We need a right hand for our prosthetics lab and the university groups we work with: a five-fingered robotic hand, man-sized, that curls at the joints a real hand has and swings its thumb across the palm. It comes with a small bench stand, where students run control experiments. They have to see and reach the drives while it works, so leave them uncovered. I expect to sell ten a year. It should close round odd shapes without anyone programming each joint, and it has to keep its grip if the supply is cut.

Here's what it has to do. Hold a 3.6 kg cylinder in a full grasp and a 0.2 kg object between index finger and thumb, upright or with the forearm level. Carry a 10 kg bag on hooked fingers with the motors off. Close fully in under 2 seconds, and open by itself even palm down. We want to read the angle of every finger joint and the pull in every digit. Keep it under 95 mm across the knuckles and under 250 mm from the face of the wrist plug to the middle fingertip. Hand and stand together: 670 g. Supply is 12 V, 12 W. It only lives indoors, on a dry bench.

It must fit the standard 50 mm quick-disconnect wrist. The bought plug has a 20 mm pilot and four M3 threads on a 30 mm circle. The hand should come off the stand without opening anything. We're a small precision machine shop with one three-axis mill, lathes and a desktop printer. There's no money for moulds, and one person assembles. Aim for about €12,000 in parts and labour per hand.

## Design

**What the loads ask**

- Full grasp: 3.6 × 9.81 = 35 N. With the forearm level it acts about 150 mm from the wrist, so the wrist sees 5.3 N m, about 6 N m with the hand's own weight.
- Bag: 98 N over four fingers is 24.5 N each. If it hangs 20 mm out from the middle joint, on a 4.5 mm pulley, each tendon holds 24.5 × 20 / 4.5 = 109 N.
- Ten a year without moulds means bar, plate, laser-cut sheet and prints.

**Fitting the muscles into a palm**

1. *Tendons, with the drives in the palm.* A motor at each joint loses twice. A 13 mm gearmotor is 52 mm long and the shorter phalanges are 25 mm. Sixteen at 20 g would also take 320 g of the 670 g. Drives between palm and wrist would add 52 mm to a 219 mm hand and break the 250 mm limit.

2. *Four motors.* Thumb and index finger get one each, because they pinch. The other three fingers share one, and the fourth swings the thumb. A clutch drive for every digit needs five 22 mm clutches, 110 mm side by side against 95 mm.

**Fingers that find the shape themselves**

3. *One tendon over three pulleys.* Fixed linkages would bend each finger the same way round every object. Here a phalanx that meets something stops and the others go on. The pulley radii are 6, 4.5 and 3 mm. Together they take 13.5 × π/2 = 21.2 mm of tendon for 90° at all three joints. The 0.6 mm stainless cable makes a whole turn round each pulley, so it stays in its groove at any angle.

4. *Springs open the digit.* The knuckle spring gives 16 N mm with the finger straight, against 12 N mm of finger weight palm down. The last joints of index finger and thumb get a stiffer spring (11 to 23 N mm) than those of the other three (9 to 17 N mm), to keep the tip straighter in a pinch.

5. *One digit, five times.* All five are 16 mm thick, with 33, 25 and 25 mm links. Human proportions would need five sets of milling programs and fixtures, which the cost aim doesn't allow. Only index finger and thumb have seats for tactile pads. Links are hollow 7075-T6. Pins are hardened 420 stainless, 3 mm, each held by a clip.

6. *Sensing in the joints.* At each joint of a digit, two magnets in one cheek face a Hall sensor in the next link's arm. The tendon ends on a strain-gauged steel cantilever in the fingertip, so it reads the pull that gets there. The wires cross each joint on its axis or close to it, so bending hardly stretches them.

**Holding on without power**

7. *Thumb and index finger: capstan and roller clutch.* Holding by motor current would drop the object when the supply fails. The clutch wedges rollers at 9°, which needs a friction of tan 4.5° = 0.08; the traction grease gives 0.10 to 0.13. Ring and cam are hardened O1 steel. At 0.29 N m peak, the 6.5 mm drum pulls 0.29 / 0.0065 = 45 N. It turns 187° per stroke, inside the potentiometer's 200°. A 6 mm drum would need 202.5°.

8. *Three fingers: a self-locking screw.* An M4 × 0.7 screw has a lead angle of 3.6°, below its friction angle. The gearhead turns at 620 rpm, and a 48:24 gear pair doubles that: 1,240 × 0.7 / 60 = 14 mm/s. Driven directly, closing would take 3 s. The bag pulls 3 × 109 = 327 N on the screw, so a thrust bearing good for about 640 N takes it.

9. *Springs between the slider and its fingers.* With rigid anchors, one blocked finger would stop all three. Each tendon pulls through a spring preloaded to 9 N, which yields up to 6 mm. That is 28% of the stroke; a finger blocked with more than that still to go halts the others.

10. *Thumb swing.* A 10 mm gearmotor lies diagonally in the palm and turns the thumb's carrier through a tolerance ring that slips at 0.2 N m, the gearhead's peak, so a knock doesn't break the gears. It has no brake.

**Skeleton, wrist and stand**

11. *One milled skeleton* in 7075-T6 sets all four fingers' heights and fan angles. Its finger flanges are 4 mm thick.

12. *Printed wrist housing, laser-cut flange.* The PETG housing shields the gears under the base plate. A 3 mm aluminium flange joins it to the wrist plug. The grasp's 6 N m pulls with about 6 / 0.02 / 2 = 150 N on each of two M3 inserts melted into the PETG, so their hold and creep are to be tested. Milling the housing from solid would cost far more machine time.

13. *Electronics in the stand.* The main board lies in the printed tray, which leaves the drives open to view. All the hand's leads end in one 51-way plug.

**Making**

- Milled 7075: skeleton, base plate, finger bases, phalanges, fingertips, drive frames, potentiometer brackets, thumb bracket and carrier. The pin holes at both ends of a phalanx are reamed in one set-up.
- Turned: pulleys (hard anodised), capstans, lead screw, adjusters, pins. Clutch ring and cam are also hardened and ground.
- Acetal gears: turned and hobbed.
- Laser-cut: wrist flange, stand lid, cantilevers.
- Printed flat side down, without supports: wrist housing, stand tray.
- Wound: return, roller and slider springs.
- Hobbing, laser cutting, hardening, grinding, anodising and spring winding go to outside shops.
- Bought: gearmotors, potentiometers, bearings, sensors, wrist adapter, harness plug and socket.

**Assembly and service**

1. Build each digit from base to tip. A slave pin holds pulley, sleeve, shim and spring until the joint pin pushes it out.
2. Build both capstan drives and load each clutch to 0.8 N m, then build the slider unit on the base plate.
3. Screw four fingers, the thumb with its drive, and the index drive to the skeleton.
4. Screw the base plate to the wrist housing, slide the skeleton in from behind and screw it from below. Fit the wrist flange with its plug, then the thumb's capstan drive.
5. Bond each sheath into its finger base, then thread the tendons and crimp their fingertip stops. The sheath's other end stands loose in a screw adjuster, so slack can be taken up later.
6. Close the stand, plug the hand into its wrist and screw on the harness plug. It comes off the same way.

**Against the brief**

- Full grasp, 3.6 kg: missed with an upright smooth cylinder, else to be tested. Bare aluminium is estimated to let it slip at 14 to 22 N, against 35 N. All digits and the palm need rubber pads with well over 35 / 14 = 2.5 times the friction, light enough for the knuckle springs; the upright cylinder is then to be tested too. The pads' shapes have to be worked out: between neighbours bent to 90°, a short phalanx has only 25 − 2 × 8 = 9 mm free, and in a pinch the fingertips meet on their round ends.
- Pinch, 0.2 kg: missed if it lasts, else to be tested. At rated pull the index tip presses with at most (138 − 16) / 36 = 3.4 N, before losses in the sheath, so friction must reach at least 0.3. At peak pull the thumb's tolerance ring could slip, so the controllers must hold a pinch to the rated pull. Even then the tips tend to roll inward: the tendon bends the index finger's last joint with 31 × 3 − 16 = 77 N mm, and the object holds it back with only 3.4 × 17 = 58 N mm. Middle and tip pulleys of another ratio have to be worked out. The thumb's swing sees an estimated 0.17 N m, over its drive's lasting 0.1, so only short pinches are allowed until a self-locking worm after a faster gearhead takes this load. It sets the motor across the thumb's axis, so its room in the crowded palm has to be worked out along with its ratio.
- Bag, 10 kg: to be tested, above all the index capstan's set screw, at 109 N × 6.5 mm = 0.7 N m. The other three give 6 mm on their springs, which would leave the index finger overloaded. Its drive's 0.29 N m can't free the clutch under the bag's pull, so the controllers let the finger out as far before the bag is hung and the motors go off. That can open a middle joint by 6 / 4.5 = 1.33 rad, or 76°, which leaves a 90° hook only 14°. A catch that locks the slider's springs before the bag is hung has to be worked out. The index finger then needn't be let out, and the test must show that the hooks keep the bag.
- Grip kept without power: to be tested. Clutches and screw hold the fingers' flexion, but at the limits of tolerance the wedges reach 10.8° and need a friction of 0.095, close to the grease's 0.10. The wedges must be held closer to 9°. What opens them is 5.5 × (cos 9° − cos 10.8°) = 0.03 mm at the rollers, and 0.02 of it comes from the cam's centring, so a closer seat for the cam's bearing has to be worked out. A smaller angle is no way out: freeing a rated grip already takes up to 0.26 of the drive's 0.29 N m. Each clutch is loaded to 0.8 N m as its drive is built, above the bag's 0.7. The thumb's swing has only its gearhead's friction until it gets the worm.
- Closing under 2 s: met by the digits' flexion at the drives' rated speeds, 1.5 s. The thumb's swing is to be checked with its worm: 90° in 2 s is 7.5 rpm, so the present 15 rpm gearhead would allow only 2:1, too steep a worm to lock itself.
- Opening palm down: to be tested. The knuckle spring has 4 N mm to spare over the finger's weight, so friction along the tendon must stay under 4 / 6 = 0.7 N, and lower still once the pads add their weight. The springs work close to their fatigue limit, so their life is to be tested.
- Angles and pulls: met, 15 joint sensors and 5 cantilevers.
- Across the knuckles: met, 85 mm. Plug face to fingertip: met, 219 mm.
- Mass, 670 g: missed, estimated at 760 g with the stand. We see no cheap way to save 90 g: would you take 760 g, plus pads, worm and catch?
- 12 V: met. 12 W: met by a limit in the controllers. At full current the motors would take 1.3 A × 12 V = 15.6 W, with up to 6 V × 0.4 A = 2.4 W more for the electronics. So all four get 0.7 A between them: 0.7 × 12 + 2.4 = 10.8 W, which leaves 1.2 W for the 6 V converter's losses. That drives the slider and the thumb's swing at full current, or thumb, index finger and swing; clutches and screw hold the digits that wait. A free close isn't slowed, as the springs of the three fingers ask for only 3 × 17 / 3 = 17 N of the slider's 80.
- Standard wrist, and removal without opening the stand: met. The flange takes the plug's 20 mm pilot in a 20.2 mm bore, and its four M3 screws on a 30 mm circle. The wrist's lock and the harness plug's two screws are all outside the stand.
- Indoors, on a dry bench: met, the open drives and boards need no seals there.
- Closing round odd shapes: met by thumb and index finger; by the other three only while their tendons differ by up to 6 mm. Longer springs would need a longer slider: is 6 mm enough for your objects?
- Drives in view and in reach: met for the clutches, to be checked for the motors once the palm has pads. Two motors stand well in front of the skeleton, where an object rests, so the pads must reach out beside them without covering them. The slider shows only through the slot in its housing, and the gears under the base plate are shielded on all sides but the back. Both miss the wish for uncovered drives: is that view enough for you, or must the two housings be opened up?
- €12,000: not costed. Bought parts, outside work and our own hours have to be added up before release. Identical digits, the shared drive and printed housings serve it.

The model that follows doesn't have the pads, the worm, the closer wedges, the new pulleys and the springs' catch yet. They hold up its release.

design.py (build123d, millimetres) builds the pieces and their assembly, and ends with product, the parts list, where each made piece names the folder of its shop programs. Its other words: bodies: what moves as one, the first standing still; joins: how the copies of a body hold; joints: a tree, each at 0 in the pose drawn; stops: copies that meet at the end of a range; couples: gears, screws, belts and cables; springs: their two ends; cables: drawn only; order: each copy with the way it comes from, and how far; show: about six seconds of the product at work; stands: false if it is held, hung or bolted down; mounted: what a wall, door or bench holds; yearly: how many are made in a year; spec: the ratings, loads, sizes and flows of such a product; drives: what moves each axis; tools: tool points with their payload; tolerances: datums, sizes and fits that matter, by piece. Part 1 of 4:

FILE: design.py
"""A tendon-driven right hand with five digits, sixteen joints and four motors, bare, on its bench stand."""
from math import acos, asin, atan2, copysign, cos, degrees, hypot, pi, radians, sin, sqrt, tan

from build123d import *


# ---------------------------------------------------------------- digits
# A link lies along Z with its own pin on X. It bends toward -Y; its wire channel is on +X.
FINGER_R = 8
BASE_H, PROXIMAL, MIDDLE, DISTAL = 12, 33, 25, 25  # seat to knuckle, pin to pin, pin to tip
FLEXION = 90
PIN_D, PIN_PLAY, PIN_HEAD_D, PIN_HEAD_H = 3, 0.04, 3.8, 0.5
PIN_END, CLIP_FLAT, CLIP_GROOVE_D, CLIP_T = -8.6, -7.4, 1.9, 0.5
ARM_R, ARM_END_R = 3.5, 3.2  # from the pin to the shoulders and to the arms' flats that stop on them; the arms' round ends run 0.3 clear
ARM_FILLET = 1.6
KNUCKLE_TAIL, TAIL_Y = 7.5, 2.5
FORK_FLOOR = 8.5
CHEEK_R, BASE_CHEEK_R = 7, 7.5
CHEEK_LEFT, CHEEK_RIGHT, SIDE_PLAY, CHEEK_LEAD_ARC = -2.1, 3.9, 0.1, 120
SPRING_WALL, SPRING_ROOF, ROOF_FILLET = -6.3, 5.3, 2.1
PULLEY_SLOT, PULLEY_W, GROOVE_W, PULLEY_RIM, PULLEY_BORE = 2.5, 2.3, 1.3, 0.6, 3.1
PULLEY_R = (6, 4.5, 3)  # to the tendon's centre: 13.5 in all, so 21.2 mm of tendon close a digit
SLOT_DEPTH = (7.4, 6.3, 4.3)
TENDON_D, SHEATH_D, SHEATH_SEAT_D, TENDON_HOLE_D = 0.6, 1.6, 1.7, 1  # 7 x 19 stainless cable in a nylon coat, greased in its wound sheath
LAY = TENDON_D / 2 + 0.02  # the tendon comes onto a pulley so far left of its middle, and leaves a turn later as far right
TENDON_WAY_D = 2.2
SHEATH_SLOPE, SHEATH_SEAT_DEPTH = 25, 3
CHANNEL_FLOOR, CHANNEL_BACK = 6, 2.8
POCKET_FLOOR, POCKET_R = 4.8, 1.1
HALL_POCKET, HALL_Z, HALL_CHIP_R = (4.8, 6.6), 6.3, 4
AMPLIFIER, AMPLIFIER_T, AMPLIFIER_Z, AMPLIFIER_Y = (5.5, 14), 0.8, 19, -0.2
AMPLIFIER_POCKET, AMPLIFIER_CORNER, INSULATOR_T, INSULATOR_RIM = (6, 15), 1, 0.25, 0.1
JOINT_MAGNET_D, JOINT_MAGNET_T, MAGNET_R, MAGNET_ANGLES = 3, 2, 3.7, (85, 185)  # opposite poles: +110 to -110 mT, nowhere less than 1.5 mT a degree
MAGNET_D, MAGNET_T = 2, 1  # for limit switches
PAD_SEAT_Y, PAD_SEATS = -7.2, {PROXIMAL: (11, 24), MIDDLE: (10, 19.5)}  # seats of the tactile pads on index and thumb
CORE_X, CORE_BACK, CORE_R, CORE_SHORT, CORE_WALL = (-5.6, 3.8), 4.8, 3.1, 8, 0.6  # the phalanges are hollow
SIDE_HOLE_D, SIDE_HOLE_Y, SIDE_HOLE_SHORT = 2, 1, 11  # into the hollow from the spring's side, so far before the far pin
TIP_CORE = ((-5.6, 2.9), (-3.4, 4.9), 16.5)  # x, y, end
TIP_Y, TIP_BORE_D, TIP_FLOOR, TIP_SLOT_W, TIP_SCREW_X, TIP_SCREW_DEPTH = 2, 5.5, 18, 3.6, 4.3, 3.4
CANTILEVER_W, CANTILEVER_T, CANTILEVER_HOLE_D, GAUGE, GAUGE_X = 3.4, 1.2, 1.2, (1.4, 1.2, 0.2), 1.9  # a gauge on each face
BASE_STEP_Y, BASE_HEEL_Y, BASE_FACET = -2.6, 1, 3.8
BASE_SPIGOT_D, BASE_SPIGOT_H, BASE_SCREWS, BASE_SCREW_DEPTH = 4, 2, ((-3.6, -4.6), (3.6, -4.6)), 4.6
LEG_X, LEG_HOLE_D, LEG_SEATED, LEG_TIP_Z = -5.9, 1.5, 3, 7.3
# Return springs of music wire: wire, coil radius, pitch, turns, preload in degrees with the digit straight
KNUCKLE_SPRING = (0.55, 3.8, 0.56, 6, 148)  # 16 to 26 N mm; palm down, the straight digit weighs 12 N mm on it
JOINT_SPRING = (0.55, 3.15, 0.56, 6, 84)  # 11 to 23 N mm; also in the last joints of index and thumb, which it keeps straight in a pinch
TIP_SPRING = (0.5, 3.15, 0.51, 6, 105)  # 9 to 17 N mm, in the last joints of the three fingers that share the slider
# A sleeve keeps each spring's coil on the pin's axis. The cheeks run between it and a brass shim, which sets the Hall sensor's gap.
# It is faced to suit its joint, for 0.02 to 0.04 of end float: a side push then shifts the reading by less than 2 degrees
ARBOR_BORE, END_FLOAT, SHIM_D = 3.05, 0.03, 6
ARBOR_D = 4.8  # in the middle and last joints: their coils close in as they wind, and stay free on it at full flexion
KNUCKLE_ARBOR_D = 6  # it keeps the knuckle's wider coil from riding up the step of the finger's base
ARBOR_L = CHEEK_LEFT - SPRING_WALL - END_FLOAT

# ---------------------------------------------------------------- palm
# The palm's own frame: fingers' axes in the plane y = 0, palm side -y.
PALM_Z = 60  # above the bench
SEATS = {"little": (-40.4, 81, -4), "ring": (-17.4, 88, -4), "middle": (3.7, 99, 1.5), "index": (25.7, 92, 8)}  # x, z, fan
POSE = {"little": (27, 0, 0), "ring": (13, 0, 0), "middle": (27, 0, 0), "index": (56, 39, 39), "thumb": (27, 22, 22)}
OPPOSED, OPPOSITION = 71, 90
PLATE_FRONT, PLATE_BACK, LUG_BACK = 4, 9.5, 12.5
FLANGE_T, FLANGE_W, FLANGE_WAIST_W, FLANGE_NOSE_W, FLANGE_SHOULDER_Y = 4, 15.4, 12.8, 9, 0.5
RIB_X, RIB_FRONT, RIB_STEP = (-27.3, -20.6), 0, 21
LEG_X_SPAN, LEG_PAD_TOP = (26, 37.2), 13
CORNER_R, BLEND_R, EDGE_R = 2.1, 2, 1.5
TOE_L, TOE_T = 2.2, 0.5  # rib and leg flare onto the base plate; the flare ends in a toe
SKELETON_SCREWS, SKELETON_SCREW_DEPTH, HEAD_ROOM = ((-24, 3), (-24, 9.3), (31, 8.2)), 6.5, (5.8, 3.2)
BASE_R, BASE_Y, BASE_FRONT, BASE_BACK = 37.5, 8, -13, 33
BASE_UNDER, BASE_TOP, EAR_TOP, EAR_X = -4, -1.5, 2.5, (-20.6, 24)
EAR_SCREWS, EAR_BLEND_R = ((-30, -2), (30, -2), (-30, 18), (30, 18), (26.5, -9)), 1
EDGE_PILOT_R, EDGE_RUN_OUT = 0.5, 3.2  # the front edge's round runs out before the ears
PEGS, PEG_D, PEG_H = ((-26, -9), (29.5, 25)), 3, 2.5  # the wrist housing's pegs stand in these holes

# ---------------------------------------------------------------- capstan drives M1 (thumb) and M2 (index)
# Own frame: the motor's axis on Z, the foot's top at z = 0, the clutch behind it on +Y.
CAPSTAN_DRIVES = {"thumb": (-39, 0.7, 20.4), "index": (14, 0.7, -4)}
MOTOR_D, MOTOR_L, MOTOR_PILOT_D, MOTOR_SCREW_X = 13, 52, 6, 4.75
SHAFT_D, SHAFT_L, SHAFT_FLAT = 3, 13, 1.2
MODULE, GEAR_TEETH, GEAR_H, GEAR_HUB_D, GEAR_Z, BACKLASH = 0.5, 40, 8, 16, -13, 0.06
GEAR_CORE_D, GEAR_CORE_PRESS, GEAR_CORE_NOSE = 7, 0.05, 0.5  # the metal core takes the set screw's force
CLUTCH_Y = MODULE * GEAR_TEETH
FOOT_T, FOOT_NOSE_R = 3, 7.5
WEB_W, WEB_FRONT, WEB_BACK, WEB_RIB_FRONT, WEB_GROOVE_W = 17, 6.8, 8.8, 5.3, 9.6
WEB_SCREW_X, WEB_SCREW_Z = 6.6, 48.5
CLUTCH_D, RACE_D, RING_H, RING_SPIGOT_D, RING_SPIGOT_H, CLUTCH_SCREW_R, CLUTCH_SCREW_ANGLES = 22, 14, 13, 10, 4.7, 9, (100, 280)
RING_POCKET_R, RING_POCKET_W, RING_POCKET_DEPTH, RING_POCKET_ARC, RING_FILLET = 7.9, 4.6, 3.6, 120, 0.5
BEARING_BORE, BEARING_D, BEARING_W, BEARING_LIP_D, COLLAR_D = 5, 8, 2, 7, 5.8
# The cam's bearing stands half in the race itself and half in the cover: the cam stays within 0.02 of the race's centre.
# While the rollers are freed in turn, the last puts a rated grip's 450 N on this bearing, which bears 510 N
CAM_BEARING_BORE, CAM_BEARING_W, COVER_RELIEF_D = 7, 3.5, 12.5
JOURNAL_D, CAM_JOURNAL_D, CAM_END_D, SEAT_D = BEARING_BORE + 0.005, CAM_BEARING_BORE + 0.005, BEARING_BORE - 0.01, RACE_D - 0.01  # k5, k5, g6 and N7
INPUT_BEARINGS, CAM_BEARING = (-4.5, 2.8), 11  # at peak torque the gear loads the first with 62 N, half its static rating
COVER_TOP, COVER_PILOT_TOP, PILOT_PLAY = 15.8, 16.8, 0.01  # g7 in the bracket
COVER_HOLE_D, COVER_HOLE_DEPTH, WINDOW_ANGLE = 1.5, 2.5, 225
# A tooth meets its roller after 2.2 degrees and the cam's flat after 5.8, so the backlash is 11.5 degrees. With the cam off centre and all faces
# at their limits, a wedged roller still lies clear of its tooth, and is pushed 1 degree before the cam is driven
INPUT_DISC, INPUT_D, TOOTH_TOP, TOOTH_X = (5.2, 6.6), 13.6, 10.6, 4.43
CAM_Z, CAM_X, CAM_END, CAM_COLLAR_D = (6.7, 10.7), 4.19, 24.3, 7.8
CAM_LUG_W, CAM_LUG_Y, CAM_LUG_FILLET = 1.4, 6.3, 1.1  # each spring lies in a hole through its lug
# The clutch is packed with a traction grease without MoS2 or PTFE, friction 0.10 to 0.13. At their limits the wedges are 7.1 and 10.8 degrees,
# and hold from 0.095 up; a rated grip is freed with 0.09 to 0.26 N m
ROLLER_D, ROLLER_L, ROLLER_ANGLE, WEDGE_ANGLE = 3, 4, 30, 9
ROLLER_SPRING = (0.15, 1.5, 6, 3.4)  # wire, outside, active coils, free length
CAPSTAN_R, CAPSTAN_Z, CAPSTAN_FLANGE_D, CAPSTAN_HUB_D, DRUM_Z = 6.5, (17, 27.8), 14.4, 12, (21.3, 23.7)
CAPSTAN_SCREWS, CAM_FLAT, DRUM_WALL = ((19.2, 2.5, 0), (26.2, 2, 70)), 2.1, 0.8  # z, thread, angle from -Y
NECK_BEARING, ANCHOR_Y, ANCHOR_X = 28.3, 4.4, -0.3
BRACKET_Z, POST_X, POST_W, POST_FOOT, POST_THREAD, POST_ADJUSTER_OUT = (28.2, 34), 12.5, 4.4, 20.3, 8.2, 2
KEEPER_D, BRACKET_LEGS = 14.8, ((15, 120), (250, 310))  # the legs stand 0.2 off the drum's flanges, so a slack tendon stays on it
NOTCH_W, HEAD_SEAT_Z, WINDOW_R, WINDOW_Z = 4.2, 31.8, 8.5, 29.5
POT_D, POT_H, POT_BUSH_D, POT_BUSH_END, POT_SCREW_Z, POT_SHAFT_END = 22, 10, 6, 30.7, 32.3, 24.8
POT_TOP, POT_TERMINALS, POT_PIN_L = BRACKET_Z[1] + POT_H, ((-3.5, 2), (0, 3), (3.5, 2)), 3
FILTER_D, FILTER_T, FILTER_HOLE_D, FILTER_WIRES = 14, 0.8, 1.4, ((-3.5, -2.5), (0, -3.5), (3.5, -2.5))
SPACER_H, SPACER_FLOOR, SPACER_BORE = 1.3, 0.5, 12  # it keeps the filter board's solder off the metal case
TENDON_Z = sum(DRUM_Z) / 2
GEAR_MAGNET_R, GEAR_MAGNET_ANGLE, GEAR_MAGNET_L, GEAR_PLUG_L = 6, 55, 3, 4  # shut in under a plug screw
SWITCH, GEAR_SWITCH_R, SWITCH_PLAY, SWITCH_SUNK = (4, 3, 1.5), 6.5, 0.1, 0.5
GEAR_TRIP, SLIDER_TRIP = 31, 2.3  # a Hall switch trips at 5 mT, so far before its magnet comes under it
GEAR_LEAD = 5.8  # the magnet's gear leads the capstan by so many degrees, either way
CAPSTAN_OPEN, STROKE = 135, sum(PULLEY_R) * radians(FLEXION)  # where a capstan stands with its digit straight; the tendon's travel
TIE_W, TIE_T, TIE_Z, TIE_HEAD_ANGLE, TIE_TAIL = 3.6, 1, 36.5, 140, 9

# ---------------------------------------------------------------- slider drive M3 (middle, ring and little finger)
M3_AT, M3_L = (-10.5, -4), 52.5
WHEEL_TEETH, PINION_TEETH, SLIDER_GEAR_Z = 48, 24, -14
SCREW_AT = (M3_AT[0], M3_AT[1] + MODULE * (WHEEL_TEETH + PINION_TEETH) / 2)
# Screw and nut run in MoS2 grease, friction 0.1: the gearmotor's 0.03 N m gives 44 N, and its 0.6 A more than 80 N
LEAD_D, LEAD, PIVOT_D, PIVOT_DEPTH = 4, 0.7, 2.5, 3.5
# The screw runs in an open 618/4 ball bearing, and the tendons pull it up against an F4-9M thrust bearing; both slide into one seat in the foot
SCREW_SEAT_D, SCREW_LIP_D, RADIAL_W, RADIAL_Z = 9, 7.6, 2.5, -2.2
THRUST_W, THRUST_Z, THRUST_WASHER_T, THRUST_RELIEF = 4, 1, 1.2, 0.2  # its shaft washer is so much smaller than the seat, its housing washer wider than the screw
HOUSING_D, HOUSING_BORE, HOUSING_Z, HOUSING_CEILING = 18, 16, (1, 65.5), 60
FOOT_TOP, FOOT_SCREW_R, FOOT_SCREW_DEPTH, HOUSING_SCREW_Z, HOUSING_SCREW_ANGLES = 6, 6.2, 4.2, 3.9, (235, 55)
GUIDE_ANGLE, GUIDE_W, GUIDE_SLOT_Z, GUIDE_DROP = 235, 4.7, (12, 56), 3.5
TENDON_ANGLES, TENDON_CIRCLE_R = {"little": 205, "ring": 85, "middle": 325}, 5.1
SLIDER_D, SLIDER_L, SLIDER_HEAD, OVERTRAVEL = 15.8, 27, 6, 1  # from each limit switch to the hard stop; the screw stops within 0.1
NUT_D, NUT_L, NUT_FLANGE_D, NUT_FLANGE_T = 6, 5.5, 7.6, 1
SPRING_BORE_D, SLIDER_SPRING = 4, (0.55, 3.8, 20, 27.1)  # wire, outside, active coils, free length: it yields only when its finger is held back
CAP_H, CAP_PILOT_D, CAP_TRAVEL, RETAINER_T, RETAINER_ANGLES, RETAINER_R, RETAINER_SCREW_DEPTH = 0.6, 2.4, 6, 0.8, (25, 145, 265), 5.5, 3.8
RETAINER_D, FOOT_BORE_D, CAP_HOLE_D = SLIDER_D - 0.6, LEAD_D + 0.6, 1.4
SLIDER_HOME = HOUSING_CEILING - NUT_FLANGE_T - OVERTRAVEL
SLIDER_STOP = round(SLIDER_HOME - SLIDER_L - RETAINER_T - STROKE - OVERTRAVEL, 1)
ADJUSTER_D, ADJUSTER_L, ADJUSTER_HEAD, ADJUSTER_OUT = 2.5, 7.5, (5, 1.8), 1.2  # out so far, its finger rests straight
# A sheath is bonded only in its finger's base. Its other end has a ferrule, which stands loose and greased in the adjuster, so the tendon can be set again
ADJUSTER_NOSE, ADJUSTER_SEAT_D, ADJUSTER_SEAT_DEPTH, FERRULE_D, FERRULE_FLOOR = (3.2, 2.2), 2.1, 3.6, 2, 0.3
ADJUSTER_TOP = ADJUSTER_HEAD[1] + ADJUSTER_NOSE[1]
ADJUSTER_FLATS, SWITCH_FLAT, STOP_D, STOP_L = 4, 8.75, 2, 2.5

# ---------------------------------------------------------------- opposition drive M4
# Own frame: the axis on X from the encoder's end toward the thumb, Z toward the index side, Y as the palm's.
M4_AT, M4_SLOPE = (1.6, -5.5, 87), 50
RECESS_X, RECESS_W, RECESS_DEPTH = (14, 38.5), 16.6, 1  # in the skeleton, behind the motor
M4_D, ENCODER_L, M4_SEAM, M4_FACE, M4_SHAFT_D, M4_SHAFT_END, M4_FLAT = 10, 14.5, 28, 47, 2, 51, 0.8
COLLAR_X, COLLAR_R, COLLAR_W, COLLAR_TOP, COLLAR_SHOULDER, COLLAR_SCREW_X = (39, 47), 7, 19, 7.5, -2.5, 42
LUGS_X, LUG_R, BUSH_D, BUSH_L = ((52, 54.2), (66, 68.5)), 4.5, 5, 2.5  # the near bush stands out as the carrier's thrust face, so the heads of the thumb's screws pass the lug
BRACKET_FLOOR, BRACKET_BACK = 7.5, PLATE_FRONT - M4_AT[1]
BRACKET_SCREWS = ((49.5, -7), (49.5, 7), (64.5, -7))
THUMB_STOP_X = (59, 62)  # a post on the bracket's floor; the carrier's underside meets one side of it when open and the next when opposed
THUMB_SWITCHES, SWITCH_SLOT_END = ((59.5, -0.2), (63.7, 1)), -4.3  # x and z where each trips, in its slot in the floor
THUMB_MAGNETS = (3.5, -2.8)  # z in the carrier's back for the open end, y in its underside for the opposed end
HUB_X, HUB_D, HUB_SCREW_X = (47.5, 51.9), 7, 49.5
THUMB_X, THUMB_SEAT = 61, 6
CARRIER_X, CARRIER_W, CARRIER_UNDER, CARRIER_STEP = (54.6, 65.9), 11.4, -4.5, (59, -2.5)
# A greased tolerance ring drives the carrier. It holds the 0.17 N m of a rated pinch and slips at the gearhead's peak, so a knock swings the thumb
# toward its stop. The controller then finds its place again on a limit switch, whose magnets ride on the carrier
SLIP_D, SLIP_L, SLIP_SEAT_DEPTH, SLIP_PRESS = 4, 6, 6.3, 0.02
THUMB_SHAFT_D = SHAFT_D - 0.04

# ---------------------------------------------------------------- wrist and stand
WRIST_OUTLINE = ((-50, -15), (-46, -19), (28, -19), (37.5, -6), (37.5, 27), (32, 33), (-22, 33), (-50, 1))
WRIST_UNDER, WRIST_FLOOR, WRIST_ROOM, WRIST_CORNER, DRIVER_WAY_D = -22, 1.6, ((-24.5, 25.8), (-17.2, 35)), 13, 6.2
WRIST_BOSS_AT, WRIST_BOSS_D, WRIST_BOSS_H = (-42, 3), 8, 6  # under the thumb drive's gears
ADAPTER_D, ADAPTER_PLUG_D, ADAPTER_H, ADAPTER_SOCKET_H = 50, 38, 12.5, 9  # myoelectric quick-disconnect wrist, size 50
PLUG_PILOT_D, PLUG_ENGAGED, PLUG_SCREW_R, PLUG_THREAD, PLUG_SINK_D = 20, 6, 15, 6.5, 6.8  # the plug's face as sold: a pilot, and four M3 on a circle of 30
WRIST_FLANGE, WRIST_FLANGE_T, WRIST_FLANGE_CORNER, WRIST_FLANGE_BORE, FLANGE_SCREWS = (69, 31), 3, 4.5, 20.2, EAR_SCREWS[:4]  # between plug and housing
SOCKET_SCREW_R, SOCKET_THREAD = 22, 7
INSERT_D, INSERT_L, INSERT_HOLE = 4, 5.7, 7.5
LID_TOP, LID_T, LID_HOLE_D = WRIST_UNDER - WRIST_FLANGE_T - ADAPTER_H, 2.5, 36
STAND_AT, STAND, STAND_WALL, STAND_CORNER = (-4, 4), (90, 78), 2, 4
STAND_SCREWS = ((-41, -35), (41, -35), (-41, 35), (41, 35))
BENCH_SCREWS, BENCH_EAR_D, BENCH_EAR_T = ((-51, -33), (51, -33), (-51, 33), (51, 33)), 12, 5
BOARD_OUTLINE = ((-37, 34), (2, 34), (40, -8), (40, -29), (31, -29), (31, -34), (-17, -34), (-17, -18), (-40, -18), (-40, 31))
BOARD_T, BOARD_Z, BOARD_HOLE_D, BOARD_SCREWS = 1.6, -54.4, 2.4, ((-36, -14), (-2, 30), (36, -25))
PLUGS = {"little": (-31, 30), "ring": (-20.8, 30), "middle": (-10.6, 30), "index": (1.5, 22), "thumb": (7.5, 18.2), "host": (-35.5, 22.5),
         "M1": (-36, -5), "M4": (-36, 5.2), "M1 pot": (-36, 14), "M1 limits": (-29, -14), "M4 limits": (-3.5, 5.5),
         "M2": (-9, -30), "M3": (5, -30), "M2 pot": (20, 6), "M2 limits": (12, 10.5), "M3 limits": (23.5, 0), "supply": (24, -29.5)}
LEAD_Z, LEAD_WIRE_D, PLUG_H, SLEEVE_D, SLEEVE_BEND, LOOP_X = -44, 1.3, 4.3, 5.5, 17, -104
# All leads of the hand end in one plug, whose backshell clamps them: Micro-D, 51 ways, to MIL-DTL-83513. Its socket sits in a pad on the tray's left wall
HARNESS_PAD, HARNESS_PAD_T, HARNESS_Y = 40, 2, 10
HARNESS_FLANGE, HARNESS_BODY, HARNESS_NOSE, HARNESS_GAP, HARNESS_PITCH, HARNESS_L = (36.5, 9, 2.4), (25.4, 7.9), (25, 5.8, 4.6), 5, 30.9, 30
JACK_FLATS, JACK_THREAD, JACK_STUD = 3.2, 4.5, 6.5
HARNESS_AT, HARNESS_WALL = (STAND_AT[0] - STAND[0] / 2 - HARNESS_PAD_T, HARNESS_Y, LEAD_Z), STAND_WALL + HARNESS_PAD_T
FRONT_TIE_AT, REAR_TIE_AT, LOOM_SADDLE = (1, -26, -17), (-23, 38, -19), (6, 10)  # the looms are tied to saddles on the wrist housing
WIRE_TIE_AT, WIRE_TIE_BORE = (-57.5, 36, 47.6), 2.3
SADDLE_AT, SADDLE, SADDLE_ROOF, LEAD_TIE_W = (24, 33), (8, 6), 2.4, 2.5  # supply and host leads are tied down on it

UP = (Align.CENTER, Align.CENTER, Align.MIN)
DOWN = (Align.CENTER, Align.CENTER, Align.MAX)
CLEAR = {1.6: 1.8, 2: 2.2, 2.5: 2.7, 3: 3.4}
SPIGOT_PLAY, LEAD_IN, PRINT_PLAY = 0.04, 0.3, 0.4
SINK_D = 4.5  # for ISO 10642 M2
PITCH = {1.6: 0.35, 2: 0.4, 2.5: 0.45, 3: 0.5, 4: 0.7}


# ================================================================ sketches and features that several pieces use
def polar(r, angle):
    return r * cos(radians(angle)), r * sin(radians(angle))


def outline(points, plane=Plane.XY):
    """A polygon of (u, v) corners; a third number rounds that corner."""
    with BuildSketch(plane) as sketch:
        Polygon(*[p[:2] for p in points], align=None)
        for p in points:
            if len(p) > 2:
                fillet(sketch.vertices().sort_by_distance((*p[:2], 0))[0], p[2])
    return sketch.sketch


def turned(profile):
    """The half section (radius, z) of a round piece."""
    return outline(profile, Plane.XZ)


def block(xs, ys, zs, mode=Mode.ADD):
    with Locations((min(xs), min(ys), min(zs))):
        Box(abs(xs[1] - xs[0]), abs(ys[1] - ys[0]), abs(zs[1] - zs[0]), align=(Align.MIN,) * 3, mode=mode)


def bore(at, along, d, depth, point=False):
    """A hole from at, flat at its bottom or ending in a drill's point."""
    with Locations(Plane(origin=at, z_dir=along)):
        Cylinder(d / 2, depth, align=UP, mode=Mode.SUBTRACT)
        if point:
            with Locations((0, 0, depth)):
                Cone(d / 2, 0, d / 2 / tan(radians(59)), align=UP, mode=Mode.SUBTRACT)


def lead_in(at, along, d):
    """The chamfer at a hole's mouth."""
    with Locations(Plane(origin=at, z_dir=along)):
        Cone(d / 2 + LEAD_IN, d / 2, LEAD_IN, align=UP, mode=Mode.SUBTRACT)


def open_slot(plane, start, angle, width, depth):
    """A milled slot under the plane: round at start, it runs out of the piece toward the angle."""
    with BuildSketch(plane) as sketch:
        with Locations(Pos(*start) * Rot(0, 0, angle) * Pos(10, 0)):
            SlotOverall(20, width)
    extrude(sketch.sketch, amount=-depth, mode=Mode.SUBTRACT)


def blind_thread(at, along, d, depth):
    """A thread so deep, and the tap drill three pitches deeper."""
    bore(at, along, d, depth)
    bore(at, along, d - PITCH[d], depth + 3 * PITCH[d], point=True)


def tangent(centre, r, point, side):
    """Where a line from point touches the circle."""
    du, dv = point[0] - centre[0], point[1] - centre[1]
    a = atan2(dv, du) + side * acos(r / hypot(du, dv))
    return centre[0] + r * cos(a), centre[1] + r * sin(a)


# ================================================================ digits
def fork_slot(tail):
    """The room between a link's arms: cheeks, and beside them the spring under its roof."""
    out, left, right = FINGER_R + 1, CHEEK_LEFT - SIDE_PLAY, CHEEK_RIGHT + SIDE_PLAY
    return outline([(SPRING_WALL, -out), (right, -out), (right, out), (left, out), (left, SPRING_ROOF), (SPRING_WALL, SPRING_ROOF, ROOF_FILLET)], Plane.XY.offset(-tail))


def arm_relief(tail):
    """What comes off the arms on the palm side. Only their flats meet the shoulder: beyond the heel when straight, beyond the toe when bent."""
    out, heel, toe = FINGER_R + 1, (TAIL_Y, -tail), (-ARM_R, TAIL_Y)
    start, end = tangent((0, 0), ARM_END_R, heel, -1), tangent((0, 0), ARM_END_R, toe, 1)
    with BuildSketch(Plane.YZ) as sketch:
        with BuildLine():
            Polyline(end, toe, (-ARM_R, FORK_FLOOR), (-out, FORK_FLOOR), (-out, -tail - 1), (TAIL_Y, -tail - 1), heel, start)
            RadiusArc(start, end, ARM_END_R)
        make_face()
        fillet(sketch.vertices().sort_by_distance((-ARM_R, FORK_FLOOR, 0))[0], ARM_FILLET)
    return sketch.sketch


def cheek_relief(z, r):
    """What comes off round the cheeks of the joint at z."""
    out, foot = FINGER_R + 1, z - ARM_R
    left, right = tangent((0, z), r, (-FINGER_R - 0.2, foot), -1), tangent((0, z), r, (FINGER_R + 0.2, foot), 1)
    with BuildSketch(Plane.YZ) as sketch:
        with BuildLine():
            Polyline(left, (-FINGER_R - 0.2, foot), (-out, foot), (-out, z + out), (out, z + out), (out, foot), (FINGER_R + 0.2, foot), right)
            ThreePointArc(right, (0, z + r), left)
        make_face()
    return sketch.sketch


def side_pocket(size, y, z):
    with BuildSketch(Plane.YZ.offset(POCKET_FLOOR)) as sketch:
        with Locations((y, z)):
            RectangleRounded(*size, POCKET_R)
    return sketch.sketch


def magnet_places(z):
    return [(polar(MAGNET_R, a)[0], z + polar(MAGNET_R, a)[1]) for a in MAGNET_ANGLES]


def leg_hole_y(spring):
    """The spring's fixed leg bears on the back of its hole."""
    return spring[1] + spring[0] / 2 - LEG_HOLE_D / 2


def cut_fork(tail, top):
    """The near end of a phalanx: two arms, the wire channel, the Hall sensor's pocket and the pin's seat."""
    extrude(fork_slot(tail), amount=tail + FORK_FLOOR, dir=(0, 0, 1), mode=Mode.SUBTRACT)
    extrude(arm_relief(tail), amount=FINGER_R + 1, both=True, mode=Mode.SUBTRACT)
    block((CHANNEL_FLOOR, FINGER_R + 1), (-ARM_R, CHANNEL_BACK), (-tail - 1, top), Mode.SUBTRACT)
    extrude(side_pocket(HALL_POCKET, 0, HALL_Z), amount=FINGER_R, dir=(1, 0, 0), mode=Mode.SUBTRACT)
    block((-FINGER_R - 1, CLIP_FLAT), (-FINGER_R, FINGER_R), (-tail - 1, ARM_R), Mode.SUBTRACT)
    bore((FINGER_R, 0, 0), (-1, 0, 0), PIN_D, 2 * FINGER_R)
    bore((CHANNEL_FLOOR, 0, 0), (-1, 0, 0), PIN_HEAD_D + 0.2, PIN_HEAD_H)
    lead_in((CHANNEL_FLOOR - PIN_HEAD_H, 0, 0), (-1, 0, 0), PIN_D)


def cut_cheeks(z, r, joint):
    """The far end of a link: two round cheeks with the pulley between them, and the angle sensor's magnets."""
    out = FINGER_R + 1
    block((-out, CHEEK_LEFT), (-out, out), (z - ARM_R, z + out), Mode.SUBTRACT)
    block((CHEEK_RIGHT, out), (-out, out), (z - ARM_R, z + out), Mode.SUBTRACT)
    extrude(cheek_relief(z, r), amount=out, both=True, mode=Mode.SUBTRACT)
    block((-PULLEY_SLOT / 2, PULLEY_SLOT / 2), (-out, out), (z - SLOT_DEPTH[joint], z + out), Mode.SUBTRACT)
    bore((FINGER_R, 0, z), (-1, 0, 0), PIN_D, 2 * FINGER_R)
    lead_in((CHEEK_RIGHT, 0, z), (-1, 0, 0), PIN_D)
    for x, inward in ((CHEEK_LEFT, 1), (CHEEK_RIGHT, -1)):  # the rims lead the fork on
        rim = [(x, r - LEAD_IN), (x + inward * 2 * LEAD_IN, r + LEAD_IN), (x, r + LEAD_IN)]
        revolve(outline(rim, Plane(Pos(0, 0, z) * Rot(90 - CHEEK_LEAD_ARC / 2, 0, 0))), Axis((0, 0, z), (1, 0, 0)), CHEEK_LEAD_ARC, mode=Mode.SUBTRACT)
    for place in magnet_places(z):
        bore((CHEEK_RIGHT, *place), (-1, 0, 0), JOINT_MAGNET_D + 0.1, JOINT_MAGNET_T)


def sheath_seat():
    """Where the sheath enters the back of a finger's base, and its way from there to the knuckle pulley."""
    way = Vector(0, -cos(radians(SHEATH_SLOPE)), sin(radians(SHEATH_SLOPE)))
    on_pulley = Vector(0, -way.Z, way.Y) * PULLEY_R[0] - Vector(LAY, 0, 0)
    facet = Vector(0, FINGER_R, BASE_FACET - BASE_H)
    return on_pulley + way * (facet - on_pulley).dot(way), way, on_pulley


def make_finger_base():
    out, slope = FINGER_R + 1, tan(radians(SHEATH_SLOPE))
    with BuildPart() as part:
        with Locations((0, 0, -BASE_H)):
            Cylinder(FINGER_R, BASE_H + BASE_CHEEK_R + 0.5, align=UP)
        revolve(turned(BASE_SPIGOT), Axis.Z)
        cut_cheeks(0, BASE_CHEEK_R, 0)
        for xs in ((-out, CHEEK_LEFT), (CHEEK_RIGHT, out)):  # room for the arms' tails
            block(xs, (BASE_STEP_Y, out), (-KNUCKLE_TAIL, 0), Mode.SUBTRACT)
        block((-out, SPRING_WALL), (-out, BASE_HEEL_Y), (-BASE_H, 0), Mode.SUBTRACT)
        block((CHANNEL_FLOOR, out), (-ARM_R, CHANNEL_BACK), (-BASE_H, 0), Mode.SUBTRACT)
        facet = [(FINGER_R - BASE_FACET * slope, -BASE_H), (out, -BASE_H), (out, BASE_FACET - BASE_H + 1 / slope)]  # square to the sheath
        extrude(outline(facet, Plane.YZ), amount=out, both=True, mode=Mode.SUBTRACT)
        mouth, way, _ = sheath_seat()
        bore(mouth, way, SHEATH_SEAT_D, SHEATH_SEAT_DEPTH, point=True)
        bore(mouth, way, TENDON_HOLE_D, FINGER_R)
        bore((LEG_X, leg_hole_y(KNUCKLE_SPRING), -KNUCKLE_TAIL), (0, 0, -1), LEG_HOLE_D, BASE_H - KNUCKLE_TAIL)
        for place in BASE_SCREWS:
            blind_thread((*place, -BASE_H), (0, 0, 1), 2, BASE_SCREW_DEPTH)
    return part.part


BASE_SPIGOT = [(0, -BASE_H), (BASE_SPIGOT_D / 2 - 0.02, -BASE_H), (BASE_SPIGOT_D / 2 - 0.02, -BASE_H - BASE_SPIGOT_H + 0.3),
               (BASE_SPIGOT_D / 2 - 0.32, -BASE_H - BASE_SPIGOT_H), (0, -BASE_H - BASE_SPIGOT_H)]


def tendon_way_y(joint):
    return -(PULLEY_R[joint - 1] + PULLEY_R[joint]) / 2


def core(length, joint):
    """A phalanx's hollow: x, y and its end."""
    return CORE_X, (tendon_way_y(joint) + TENDON_WAY_D / 2 + CORE_WALL, CORE_BACK), length - CORE_SHORT


def cut_core(xs, ys, end):
    corners = [(xs[0], ys[0]), (xs[1], ys[0]), (xs[1], ys[1]), (xs[0], ys[1])]
    extrude(outline([(*p, CORE_R) for p in corners], Plane.XY.offset(FORK_FLOOR)), amount=end - FORK_FLOOR, dir=(0, 0, 1), mode=Mode.SUBTRACT)


def phalanx(length, tail, joint, pad_seat):
    """A proximal or middle phalanx; joint is the number of the joint at its far end."""
    with BuildPart() as part:
        with Locations((0, 0, -tail)):
            Cylinder(FINGER_R, tail + length + CHEEK_R + 0.5, align=UP)
        cut_fork(tail, length)
        cut_cheeks(length, CHEEK_R, joint)
        bore((0, tendon_way_y(joint), FORK_FLOOR), (0, 0, 1), TENDON_WAY_D, length - FORK_FLOOR - SLOT_DEPTH[joint])
        cut_core(*core(length, joint))
        bore((-FINGER_R, SIDE_HOLE_Y, length - SIDE_HOLE_SHORT), (1, 0, 0), SIDE_HOLE_D, FINGER_R / 2)
        bore((LEG_X, leg_hole_y(JOINT_SPRING), length - ARM_R), (0, 0, -1), LEG_HOLE_D, LEG_SEATED + 0.5, point=True)
        if length == PROXIMAL:
            extrude(side_pocket(AMPLIFIER_POCKET, AMPLIFIER_Y, AMPLIFIER_Z), amount=FINGER_R, dir=(1, 0, 0), mode=Mode.SUBTRACT)
        if pad_seat:
            near, far = PAD_SEATS[length]
            seat = [(-12, near), (PAD_SEAT_Y, near, ARM_FILLET), (PAD_SEAT_Y, far, ARM_FILLET), (-12, far)]
            extrude(outline(seat, Plane.YZ), amount=FINGER_R, both=True, mode=Mode.SUBTRACT)
    return part.part


def make_proximal_phalanx():
    return phalanx(PROXIMAL, KNUCKLE_TAIL, 1, False)


def make_padded_proximal_phalanx():
    return phalanx(PROXIMAL, KNUCKLE_TAIL, 1, True)


def make_middle_phalanx():
    return phalanx(MIDDLE, ARM_R, 2, False)


def make_padded_middle_phalanx():
    return phalanx(MIDDLE, ARM_R, 2, True)


def make_fingertip():
    with BuildPart() as part:
        revolve(turned([(0, -ARM_R), (FINGER_R, -ARM_R), (FINGER_R, DISTAL - FINGER_R), (0, DISTAL - FINGER_R)]), Axis.Z)
        with Locations((0, 0, DISTAL - FINGER_R)):
            Sphere(FINGER_R, arc_size1=0, align=None)
        cut_fork(ARM_R, DISTAL)
        cut_core(*TIP_CORE)
        bore((0, TIP_Y, FORK_FLOOR), (0, 0, 1), TIP_BORE_D, DISTAL)
        block((0, FINGER_R), (TIP_Y - TIP_SLOT_W / 2, TIP_Y + TIP_SLOT_W / 2), (TIP_FLOOR, DISTAL), Mode.SUBTRACT)
        blind_thread((TIP_SCREW_X, TIP_Y, TIP_FLOOR), (0, 0, -1), 1.6, TIP_SCREW_DEPTH)
    return part.part


def pin_profile():
    r, groove = (PIN_D - PIN_PLAY) / 2, CLIP_FLAT - 0.05
    return [(0, PIN_END), (r - 0.3, PIN_END), (r, PIN_END + 0.3), (r, groove - CLIP_T - 0.05), (CLIP_GROOVE_D / 2, groove - CLIP_T - 0.05), (CLIP_GROOVE_D / 2, groove), (r, groove),
            (r, CHANNEL_FLOOR - PIN_HEAD_H), (PIN_HEAD_D / 2, CHANNEL_FLOOR - PIN_HEAD_H), (PIN_HEAD_D / 2, CHANNEL_FLOOR), (0, CHANNEL_FLOOR)]


def make_joint_pin():
    with BuildPart() as part:
        revolve(turned(pin_profile()), Axis.Z)
    return part.part


def pulley(r):
    with BuildPart() as part:
        Cylinder(r + PULLEY_RIM, PULLEY_W)
        groove = [(r - TENDON_D / 2 - 0.05, -GROOVE_W / 2), (r + 1, -GROOVE_W / 2), (r + 1, GROOVE_W / 2), (r - TENDON_D / 2 - 0.05, GROOVE_W / 2)]
        revolve(turned(groove), Axis.Z, mode=Mode.SUBTRACT)  # wide enough for one whole turn of the tendon
        Hole(PULLEY_BORE / 2)
        lead_in((0, 0, PULLEY_W / 2), (0, 0, -1), PULLEY_BORE)
    return part.part


def make_knuckle_pulley():
    return pulley(PULLEY_R[0])


def make_middle_pulley():
    return pulley(PULLEY_R[1])


def make_tip_pulley():
    return pulley(PULLEY_R[2])


def arbor(d):
    with BuildPart() as part:
        Cylinder(d / 2, ARBOR_L, align=UP)
        chamfer(part.edges().sort_by(Axis.Z)[0], LEAD_IN)  # it leads the fork on
        Hole(ARBOR_BORE / 2)
        lead_in((0, 0, ARBOR_L), (0, 0, -1), ARBOR_BORE)
    return part.part


def make_spring_sleeve():
    return arbor(ARBOR_D)


def make_knuckle_sleeve():
    return arbor(KNUCKLE_ARBOR_D)


def spring_path(spring, bent):
    """A return spring as it sits with its joint bent so far: the fixed leg's tip and length, the coil's angle, the free leg's length."""
    wire, r, pitch, turns, _ = spring
    fixed = (KNUCKLE_TAIL if spring == KNUCKLE_SPRING else ARM_R) + LEG_SEATED
    tip_y = SPRING_ROOF - wire / 2
    free = sqrt(tip_y ** 2 + LEG_TIP_Z ** 2 - r ** 2)
    lean = degrees(atan2(free, r) - atan2(LEG_TIP_Z, tip_y))
    return (LEG_X, r, -fixed), fixed, 360 * turns - lean + bent, free


def spring_tips(spring, bent):
    start, _, angle, free = spring_path(spring, bent)
    (y, z), (dy, dz) = polar(spring[1], angle), polar(free, angle + 90)
    return start, (LEG_X + spring[2] * angle / 360, y + dy, z + dz)


def return_spring(spring, bent):
    """Flexion winds it tighter. One leg stands in a hole of the nearer link, the other bears under the roof of the farther one."""
    wire, r, pitch, _, _ = spring
    start, fixed, angle, free = spring_path(spring, bent)
    steps, tip = round(angle / 30), Vector(spring_tips(spring, bent)[1])
    coil = [Vector(LEG_X + pitch * angle / 360 * k / steps, *polar(r, angle * k / steps)) for k in range(steps + 1)]
    legs = [[a + (b - a) * k / 6 for k in range(7)] for a, b in ((Vector(start), coil[0]), (coil[-1], tip))]
    with BuildPart() as part:
        with BuildLine() as path:
            Spline(*legs[0][:-1], *coil, *legs[1][1:])
        with BuildSketch(Plane(origin=start, z_dir=path.line % 0)):
            Circle(wire / 2)
        sweep(path=path.line)
    return part.part


def make_knuckle_spring():
    return return_spring(KNUCKLE_SPRING, POSE["middle"][0])


def make_ring_knuckle_spring():
    return return_spring(KNUCKLE_SPRING, POSE["ring"][0])


def make_index_knuckle_spring():
    return return_spring(KNUCKLE_SPRING, POSE["index"][0])


def make_joint_spring():
    return return_spring(JOINT_SPRING, POSE["middle"][1])


def make_tip_spring():
    return return_spring(TIP_SPRING, POSE["middle"][2])


def make_index_joint_spring():
    return return_spring(JOINT_SPRING, POSE["index"][1])


def make_thumb_joint_spring():
    return return_spring(JOINT_SPRING, POSE["thumb"][1])


def make_cantilever():
    with BuildPart() as part:
        with BuildSketch():
            with Locations((TIP_SCREW_X / 2, 0)):
                SlotCenterToCenter(TIP_SCREW_X, CANTILEVER_W)
            Circle(CANTILEVER_HOLE_D / 2, mode=Mode.SUBTRACT)
            with Locations((TIP_SCREW_X, 0)):
                Circle(CLEAR[1.6] / 2, mode=Mode.SUBTRACT)
        extrude(amount=CANTILEVER_T)
    return part.part


def make_amplifier_board():
    with BuildPart() as part:
        with BuildSketch():
            RectangleRounded(*AMPLIFIER, AMPLIFIER_CORNER)
        extrude(amount=AMPLIFIER_T)
    return part.part


def make_amplifier_insulator():
    with BuildPart() as part:
        with BuildSketch():
            RectangleRounded(*[size + 2 * INSULATOR_RIM for size in AMPLIFIER], AMPLIFIER_CORNER + INSULATOR_RIM)
        extrude(amount=INSULATOR_T)
    return part.part


# ================================================================ palm
def seat(name):
    x, z, fan = SEATS[name]
    return Pos(x, 0, z) * Rot(0, fan, 0)


def on_seat(name, along):
    p = (seat(name) * Pos(along, 0, 0)).position
    return p.X, p.Z


M4_FRAME = Pos(*M4_AT) * Rot(0, M4_SLOPE, 0)


def skeleton_outline():
    r = CORNER_R
    return [(RIB_X[0], EAR_TOP), (RIB_X[1], EAR_TOP), (RIB_X[1], 73.8, 4), (4.5, 94, 3), (16, 66, r), (14.8, 57.5, r), (23.2, 49.5, r), (23.2, 41, r), (28.6, 38, r), (LEG_X_SPAN[0], 24, 20), (LEG_X_SPAN[0], EAR_TOP),
            (LEG_X_SPAN[1], EAR_TOP), (LEG_X_SPAN[1], 20.7, 3.1), (44.3, 20.7, 1), (48.5, 34, r), (43.5, 52, r), (31.2, 66, r),
            on_seat("index", 8), (*on_seat("index", -12), r), (*on_seat("middle", 9.8), 1), (*on_seat("middle", -9.3), r), (*on_seat("ring", 11.8), r),
            (*on_seat("ring", -10.4), r), (*on_seat("little", 12.5), r), (*on_seat("little", -9), 1), (-49.2, 75.3, 1), (RIB_X[0], 75.8, r)]


def flange_outline(name):
    w, waist, nose = FLANGE_W / 2, FLANGE_WAIST_W / 2, FLANGE_NOSE_W / 2
    half = [(w, PLATE_FRONT + 1), (w, FLANGE_SHOULDER_Y), (waist, FLANGE_SHOULDER_Y - 1, 3.1), (waist, -6.2, 2), (nose, -FINGER_R, 2)]
    return outline(half + [(-x, *rest) for x, *rest in reversed(half)], Plane(seat(name)))


def drive_screws(name):
    x, _, z = CAPSTAN_DRIVES[name]
    return [(x + side * WEB_SCREW_X, z + WEB_SCREW_Z) for side in (-1, 1)]


def behind_bracket(u, v):
    p = (M4_FRAME * Pos(u, 0, v)).position
    return p.X, PLATE_FRONT, p.Z

def lug_outlines():
    """Lugs on the skeleton's back that carry the two capstan drives."""
    (a, z), (b, _) = drive_screws("thumb")
    (c, h), (d, _) = drive_screws("index")
    return [[(a - 2.4, 78), (a - 2.4, z - 2.4, 2), (a + 2.4, z - 2.4, 2), (a + 2.4, 78)],
            [(b - 2.4, 78), (b - 2.4, z - 2.4, 2), (RIB_X[1] - 1, z - 2.4), (RIB_X[1] - 1, 72), (RIB_X[0], 78)],
            [(c - 2.4, h - 2.4, 2), (26.4, h - 2.4, 2), (26.4, 56, 2), (d - 1, 56, 2), (d - 1, h + 2.4, CORNER_R), (c - 2.4, h + 2.4, 2)]]


FLARES = (((RIB_X[0] + 0.8, RIB_X[1]), RIB_FRONT), (LEG_X_SPAN, PLATE_FRONT))  # x, and the face that flares; the rib's leaves room for a screw's head


def make_skeleton():
    with BuildPart() as part:
        extrude(outline(skeleton_outline(), Plane.XZ.offset(-PLATE_BACK)), amount=PLATE_BACK - PLATE_FRONT, dir=(0, -1, 0))
        above = RIB_STEP + 2 * BLEND_R
        rib = [(RIB_FRONT, EAR_TOP), (LUG_BACK, EAR_TOP), (LUG_BACK, RIB_STEP), (PLATE_BACK, RIB_STEP), (PLATE_BACK, above), (PLATE_FRONT, above), (PLATE_FRONT, RIB_STEP, BLEND_R), (RIB_FRONT, RIB_STEP, EDGE_R)]
        extrude(outline(rib, Plane.YZ.offset(RIB_X[0])), amount=RIB_X[1] - RIB_X[0], dir=(1, 0, 0))
        for (left, right), y in FLARES:
            toe, top = EAR_TOP + TOE_T, EAR_TOP + 2 * BLEND_R
            flare = [(y - TOE_L, EAR_TOP), (y + 1, EAR_TOP), (y + 1, top), (y, top), (y, toe, BLEND_R), (y - TOE_L, toe)]
            extrude(outline(flare, Plane.YZ.offset(left)), amount=right - left, dir=(1, 0, 0))
        block(LEG_X_SPAN, (PLATE_BACK, LUG_BACK), (EAR_TOP, LEG_PAD_TOP))
        for lug in lug_outlines():
            extrude(outline(lug, Plane.XZ.offset(-PLATE_BACK)), amount=LUG_BACK - PLATE_BACK, dir=(0, 1, 0))
        for name in SEATS:
            down = -seat(name).z_axis.direction
            extrude(flange_outline(name), amount=FLANGE_T, dir=down)
            bore(seat(name).position, down, BASE_SPIGOT_D, FLANGE_T)
            for place in BASE_SCREWS:
                with Locations(seat(name) * Pos(*place, -FLANGE_T) * Rot(180, 0, 0)):
                    CounterSinkHole(CLEAR[2] / 2, SINK_D / 2, FLANGE_T, 90)
        for x, z in drive_screws("thumb") + drive_screws("index"):
            bore((x, LUG_BACK, z), (0, -1, 0), CLEAR[2], LUG_BACK - PLATE_BACK)
        recess = [(x, side * RECESS_W / 2, CORNER_R) for x, side in zip((*RECESS_X, *RECESS_X[::-1]), (-1, -1, 1, 1))]
        extrude(outline(recess, Plane(M4_FRAME * Plane.XZ.offset(-BRACKET_BACK).location)), amount=RECESS_DEPTH, dir=(0, 1, 0), mode=Mode.SUBTRACT)
        for place in BRACKET_SCREWS:
            bore(behind_bracket(*place), (0, 1, 0), 2, PLATE_BACK - PLATE_FRONT)
        for place in SKELETON_SCREWS:
            blind_thread((*place, EAR_TOP), (0, 0, 1), 3, SKELETON_SCREW_DEPTH)
    return part.part


def m3_screws():
    return [(M3_AT[0] + side * MOTOR_SCREW_X, M3_AT[1]) for side in (-1, 1)]


def foot_screws():
    return [polar(FOOT_SCREW_R, a + 90) for a in HOUSING_SCREW_ANGLES]


def drive_window():
    """The index drive slides into this gap in the base plate from behind."""
    x, y, _ = CAPSTAN_DRIVES["index"]
    nose, clutch = FOOT_NOSE_R + 0.4, CLUTCH_D / 2 + 0.5
    right = [(nose, y - nose, nose - 0.6), (nose, y - 0.5), (clutch, y + CLUTCH_Y - 1), (clutch, BASE_BACK + 1)]
    return [(x + p[0], *p[1:]) for p in right] + [(x - p[0], *p[1:]) for p in reversed(right)]


def front_edge_ends():
    """Where the rounding cutter's tip starts and ends."""
    return [Vector(x, BASE_FRONT - EDGE_PILOT_R, BASE_TOP - EDGE_R) for x in (EAR_X[0] + EDGE_RUN_OUT, EAR_X[1] - EDGE_RUN_OUT)]


def edge_round(at):
    """Half the section of that cutter."""
    with BuildSketch(Plane(origin=at, x_dir=(0, 1, 0), z_dir=(1, 0, 0))) as sketch:
        Rectangle(EDGE_PILOT_R + EDGE_R, EDGE_R + 1, align=(Align.MIN, Align.MIN))
        with Locations((EDGE_PILOT_R + EDGE_R, 0)):
            Circle(EDGE_R, mode=Mode.SUBTRACT)
    return sketch.sketch


def make_base_plate():
    with BuildPart() as part:
        with BuildSketch(Plane.XY.offset(BASE_UNDER)):
            with Locations((0, BASE_Y)):
                Circle(BASE_R)
            with Locations((0, (BASE_FRONT + BASE_BACK) / 2)):
                Rectangle(2 * BASE_R + 2, BASE_BACK - BASE_FRONT, mode=Mode.INTERSECT)
        extrude(amount=EAR_TOP - BASE_UNDER)
        recess = [(EAR_X[0], EAR_TOP), *[(x, BASE_TOP, EAR_BLEND_R) for x in EAR_X], (EAR_X[1], EAR_TOP)]
        extrude(outline(recess, Plane.XZ), amount=BASE_BACK + 1, both=True, mode=Mode.SUBTRACT)
        extrude(outline(drive_window()), amount=10, both=True, mode=Mode.SUBTRACT)
        up, deep = (0, 0, 1), EAR_TOP - BASE_UNDER
        for place in SKELETON_SCREWS:
            bore((*place, BASE_UNDER), up, CLEAR[3], deep)
            bore((*place, BASE_UNDER), up, *HEAD_ROOM)
        for place in (*EAR_SCREWS, *PEGS):
            bore((*place, BASE_UNDER), up, CLEAR[3], deep)
        start, end = front_edge_ends()
        extrude(edge_round(start), amount=end.X - start.X, dir=(1, 0, 0), mode=Mode.SUBTRACT)
        for at, turn in ((start, up), (end, (0, 0, -1))):
            revolve(edge_round(at), Axis(at, turn), 90, mode=Mode.SUBTRACT)
        bore((*M3_AT, BASE_UNDER), up, MOTOR_PILOT_D, deep)
        lead_in((*M3_AT, BASE_TOP), (0, 0, -1), MOTOR_PILOT_D)
        bore((*SCREW_AT, BASE_UNDER), up, SCREW_LIP_D, deep)
        bore((*SCREW_AT, RADIAL_Z), up, SCREW_SEAT_D, deep)
        for place in m3_screws() + [(SCREW_AT[0] + x, SCREW_AT[1] + y) for x, y in foot_screws()]:
            bore((*place, BASE_UNDER), up, CLEAR[1.6], deep)
    return part.part


# ================================================================ capstan drives
def clutch_screws():
    return [polar(CLUTCH_SCREW_R, angle) for angle in CLUTCH_SCREW_ANGLES]


# The limit switches lie in grooves under the foot, against the ring's spigot. The tendon is then set to them by its adjuster
GEAR_SWITCH_ANGLES = [round(CAPSTAN_OPEN + GEAR_MAGNET_ANGLE + end) for end in (-GEAR_TRIP - GEAR_LEAD, degrees(STROKE / CAPSTAN_R) + GEAR_TRIP + GEAR_LEAD)]


def make_drive_frame():
    lean = asin((CLUTCH_D / 2 - FOOT_NOSE_R) / CLUTCH_Y)
    a, b = (FOOT_NOSE_R * cos(lean), -FOOT_NOSE_R * sin(lean)), (CLUTCH_D / 2 * cos(lean), CLUTCH_Y - CLUTCH_D / 2 * sin(lean))
    with BuildPart() as part:
        with BuildSketch():
            with BuildLine():
                Line(a, b)
                ThreePointArc(b, (0, CLUTCH_Y + CLUTCH_D / 2), (-b[0], b[1]))
                Line((-b[0], b[1]), (-a[0], a[1]))
                ThreePointArc((-a[0], a[1]), (0, -FOOT_NOSE_R), a)
            make_face()
        extrude(amount=-FOOT_T)
        w, g = WEB_W / 2, WEB_GROOVE_W / 2
        web = [(-w, WEB_RIB_FRONT), (-g, WEB_RIB_FRONT), (-g, WEB_FRONT), (g, WEB_FRONT), (g, WEB_RIB_FRONT), (w, WEB_RIB_FRONT), (w, WEB_BACK), (-w, WEB_BACK)]
        extrude(outline(web), amount=MOTOR_L, dir=(0, 0, 1))
        down = (0, 0, -1)
        bore((0, 0, 0), down, MOTOR_PILOT_D, FOOT_T)
        bore((0, CLUTCH_Y, 0), down, RING_SPIGOT_D, FOOT_T)
        for side in (-1, 1):
            bore((side * MOTOR_SCREW_X, 0, 0), down, CLEAR[1.6], FOOT_T)
            bore((side * WEB_SCREW_X, WEB_BACK, WEB_SCREW_Z), (0, -1, 0), 2, WEB_BACK - WEB_RIB_FRONT)
        for x, y in clutch_screws():
            bore((x, CLUTCH_Y + y, 0), down, 2, FOOT_T)
        for angle in GEAR_SWITCH_ANGLES:
            open_slot(Plane.XY.offset(SWITCH_SUNK - FOOT_T), (0, CLUTCH_Y), angle, SWITCH[0] + SWITCH_PLAY, SWITCH_SUNK)
    return part.part


def gear_teeth(teeth):
    """Involute teeth, 20 degrees, with one tooth on +X."""
    r = MODULE * teeth / 2
    base, root, tip = r * cos(radians(20)), r - 1.25 * MODULE, r + MODULE
    involute = lambda radius: tan(acos(base / radius)) - acos(base / radius)
    half = lambda radius: degrees((pi * MODULE / 2 - BACKLASH) / (2 * r) + involute(r) - involute(max(radius, base)))
    with BuildLine(mode=Mode.PRIVATE) as tooth:
        ThreePointArc(*[polar(q, -half(q)) for q in (root, r, tip)])
        Line(polar(tip, -half(tip)), polar(tip, half(tip)))
        ThreePointArc(*[polar(q, half(q)) for q in (tip, r, root)])
        Line(polar(root, half(root)), polar(root, 360 / teeth - half(root)))
    return Face(Wire([edge.rotate(Axis.Z, 360 * k / teeth) for k in range(teeth) for edge in tooth.edges()]))


# Teeth, face, hub, bore, set screw and its height; but for the first
GEARS = {"spur": (GEAR_TEETH, 4.5, GEAR_HUB_D, GEAR_CORE_D, 2.5, 5.9), "wheel": (WHEEL_TEETH, 3.5, GEAR_HUB_D, SHAFT_D, 2.5, 5.75), "pinion": (PINION_TEETH, 3.5, 10.6, SHAFT_D, 2, 5.75)}
GEAR_SCREW_Z = {kind: sizes[-1] for kind, sizes in GEARS.items()}
GEAR_MAGNET_AT, GEAR_PLUG_THREAD = polar(GEAR_MAGNET_R, GEAR_MAGNET_ANGLE), GEAR_PLUG_L + GEAR_MAGNET_L - 3 * PITCH[2.5]


def gear(kind):
    teeth, face, hub, bore_d, set_screw, screw_z = GEARS[kind]
    with BuildPart() as part:
        extrude(gear_teeth(teeth), amount=face, dir=(0, 0, 1))
        Cylinder(hub / 2, GEAR_H, align=UP)
        bore((0, 0, 0), (0, 0, 1), bore_d, GEAR_H)
        lead_in((0, 0, GEAR_H), (0, 0, -1), bore_d)
        bore((0, 0, screw_z), (0, -1, 0), CLEAR[set_screw] if kind == "spur" else set_screw, hub / 2)
        if kind == "spur":  # the clutch's gear takes the limit switches' magnet here
            blind_thread((*GEAR_MAGNET_AT, 0), (0, 0, 1), 2.5, GEAR_PLUG_THREAD)
    return part.part


def make_gear_core():
    """It is knurled and pressed into a spur gear; on the clutch its nose bears on the lower inner ring."""
    r, nose, top = (GEAR_CORE_D + GEAR_CORE_PRESS) / 2, COLLAR_D / 2, GEAR_H + GEAR_CORE_NOSE
    with BuildPart() as part:
        revolve(turned([(SHAFT_D / 2, 0), (r, 0), (r, GEAR_H), (nose, GEAR_H), (nose, top), (SHAFT_D / 2, top)]), Axis.Z)
        lead_in((0, 0, top), (0, 0, -1), SHAFT_D)
        bore((0, 0, GEAR_SCREW_Z["spur"]), (0, -1, 0), 2.5, r)
    return part.part


def make_spur_gear():
    return gear("spur")


def make_slider_gear():
    return gear("wheel")


def make_slider_pinion():
    return gear("pinion")


BEARING_STEP, LOWER_SHOULDER, COVER_LIP = INPUT_BEARINGS[1] + BEARING_W, INPUT_BEARINGS[0] + BEARING_W, CAM_BEARING + CAM_BEARING_W
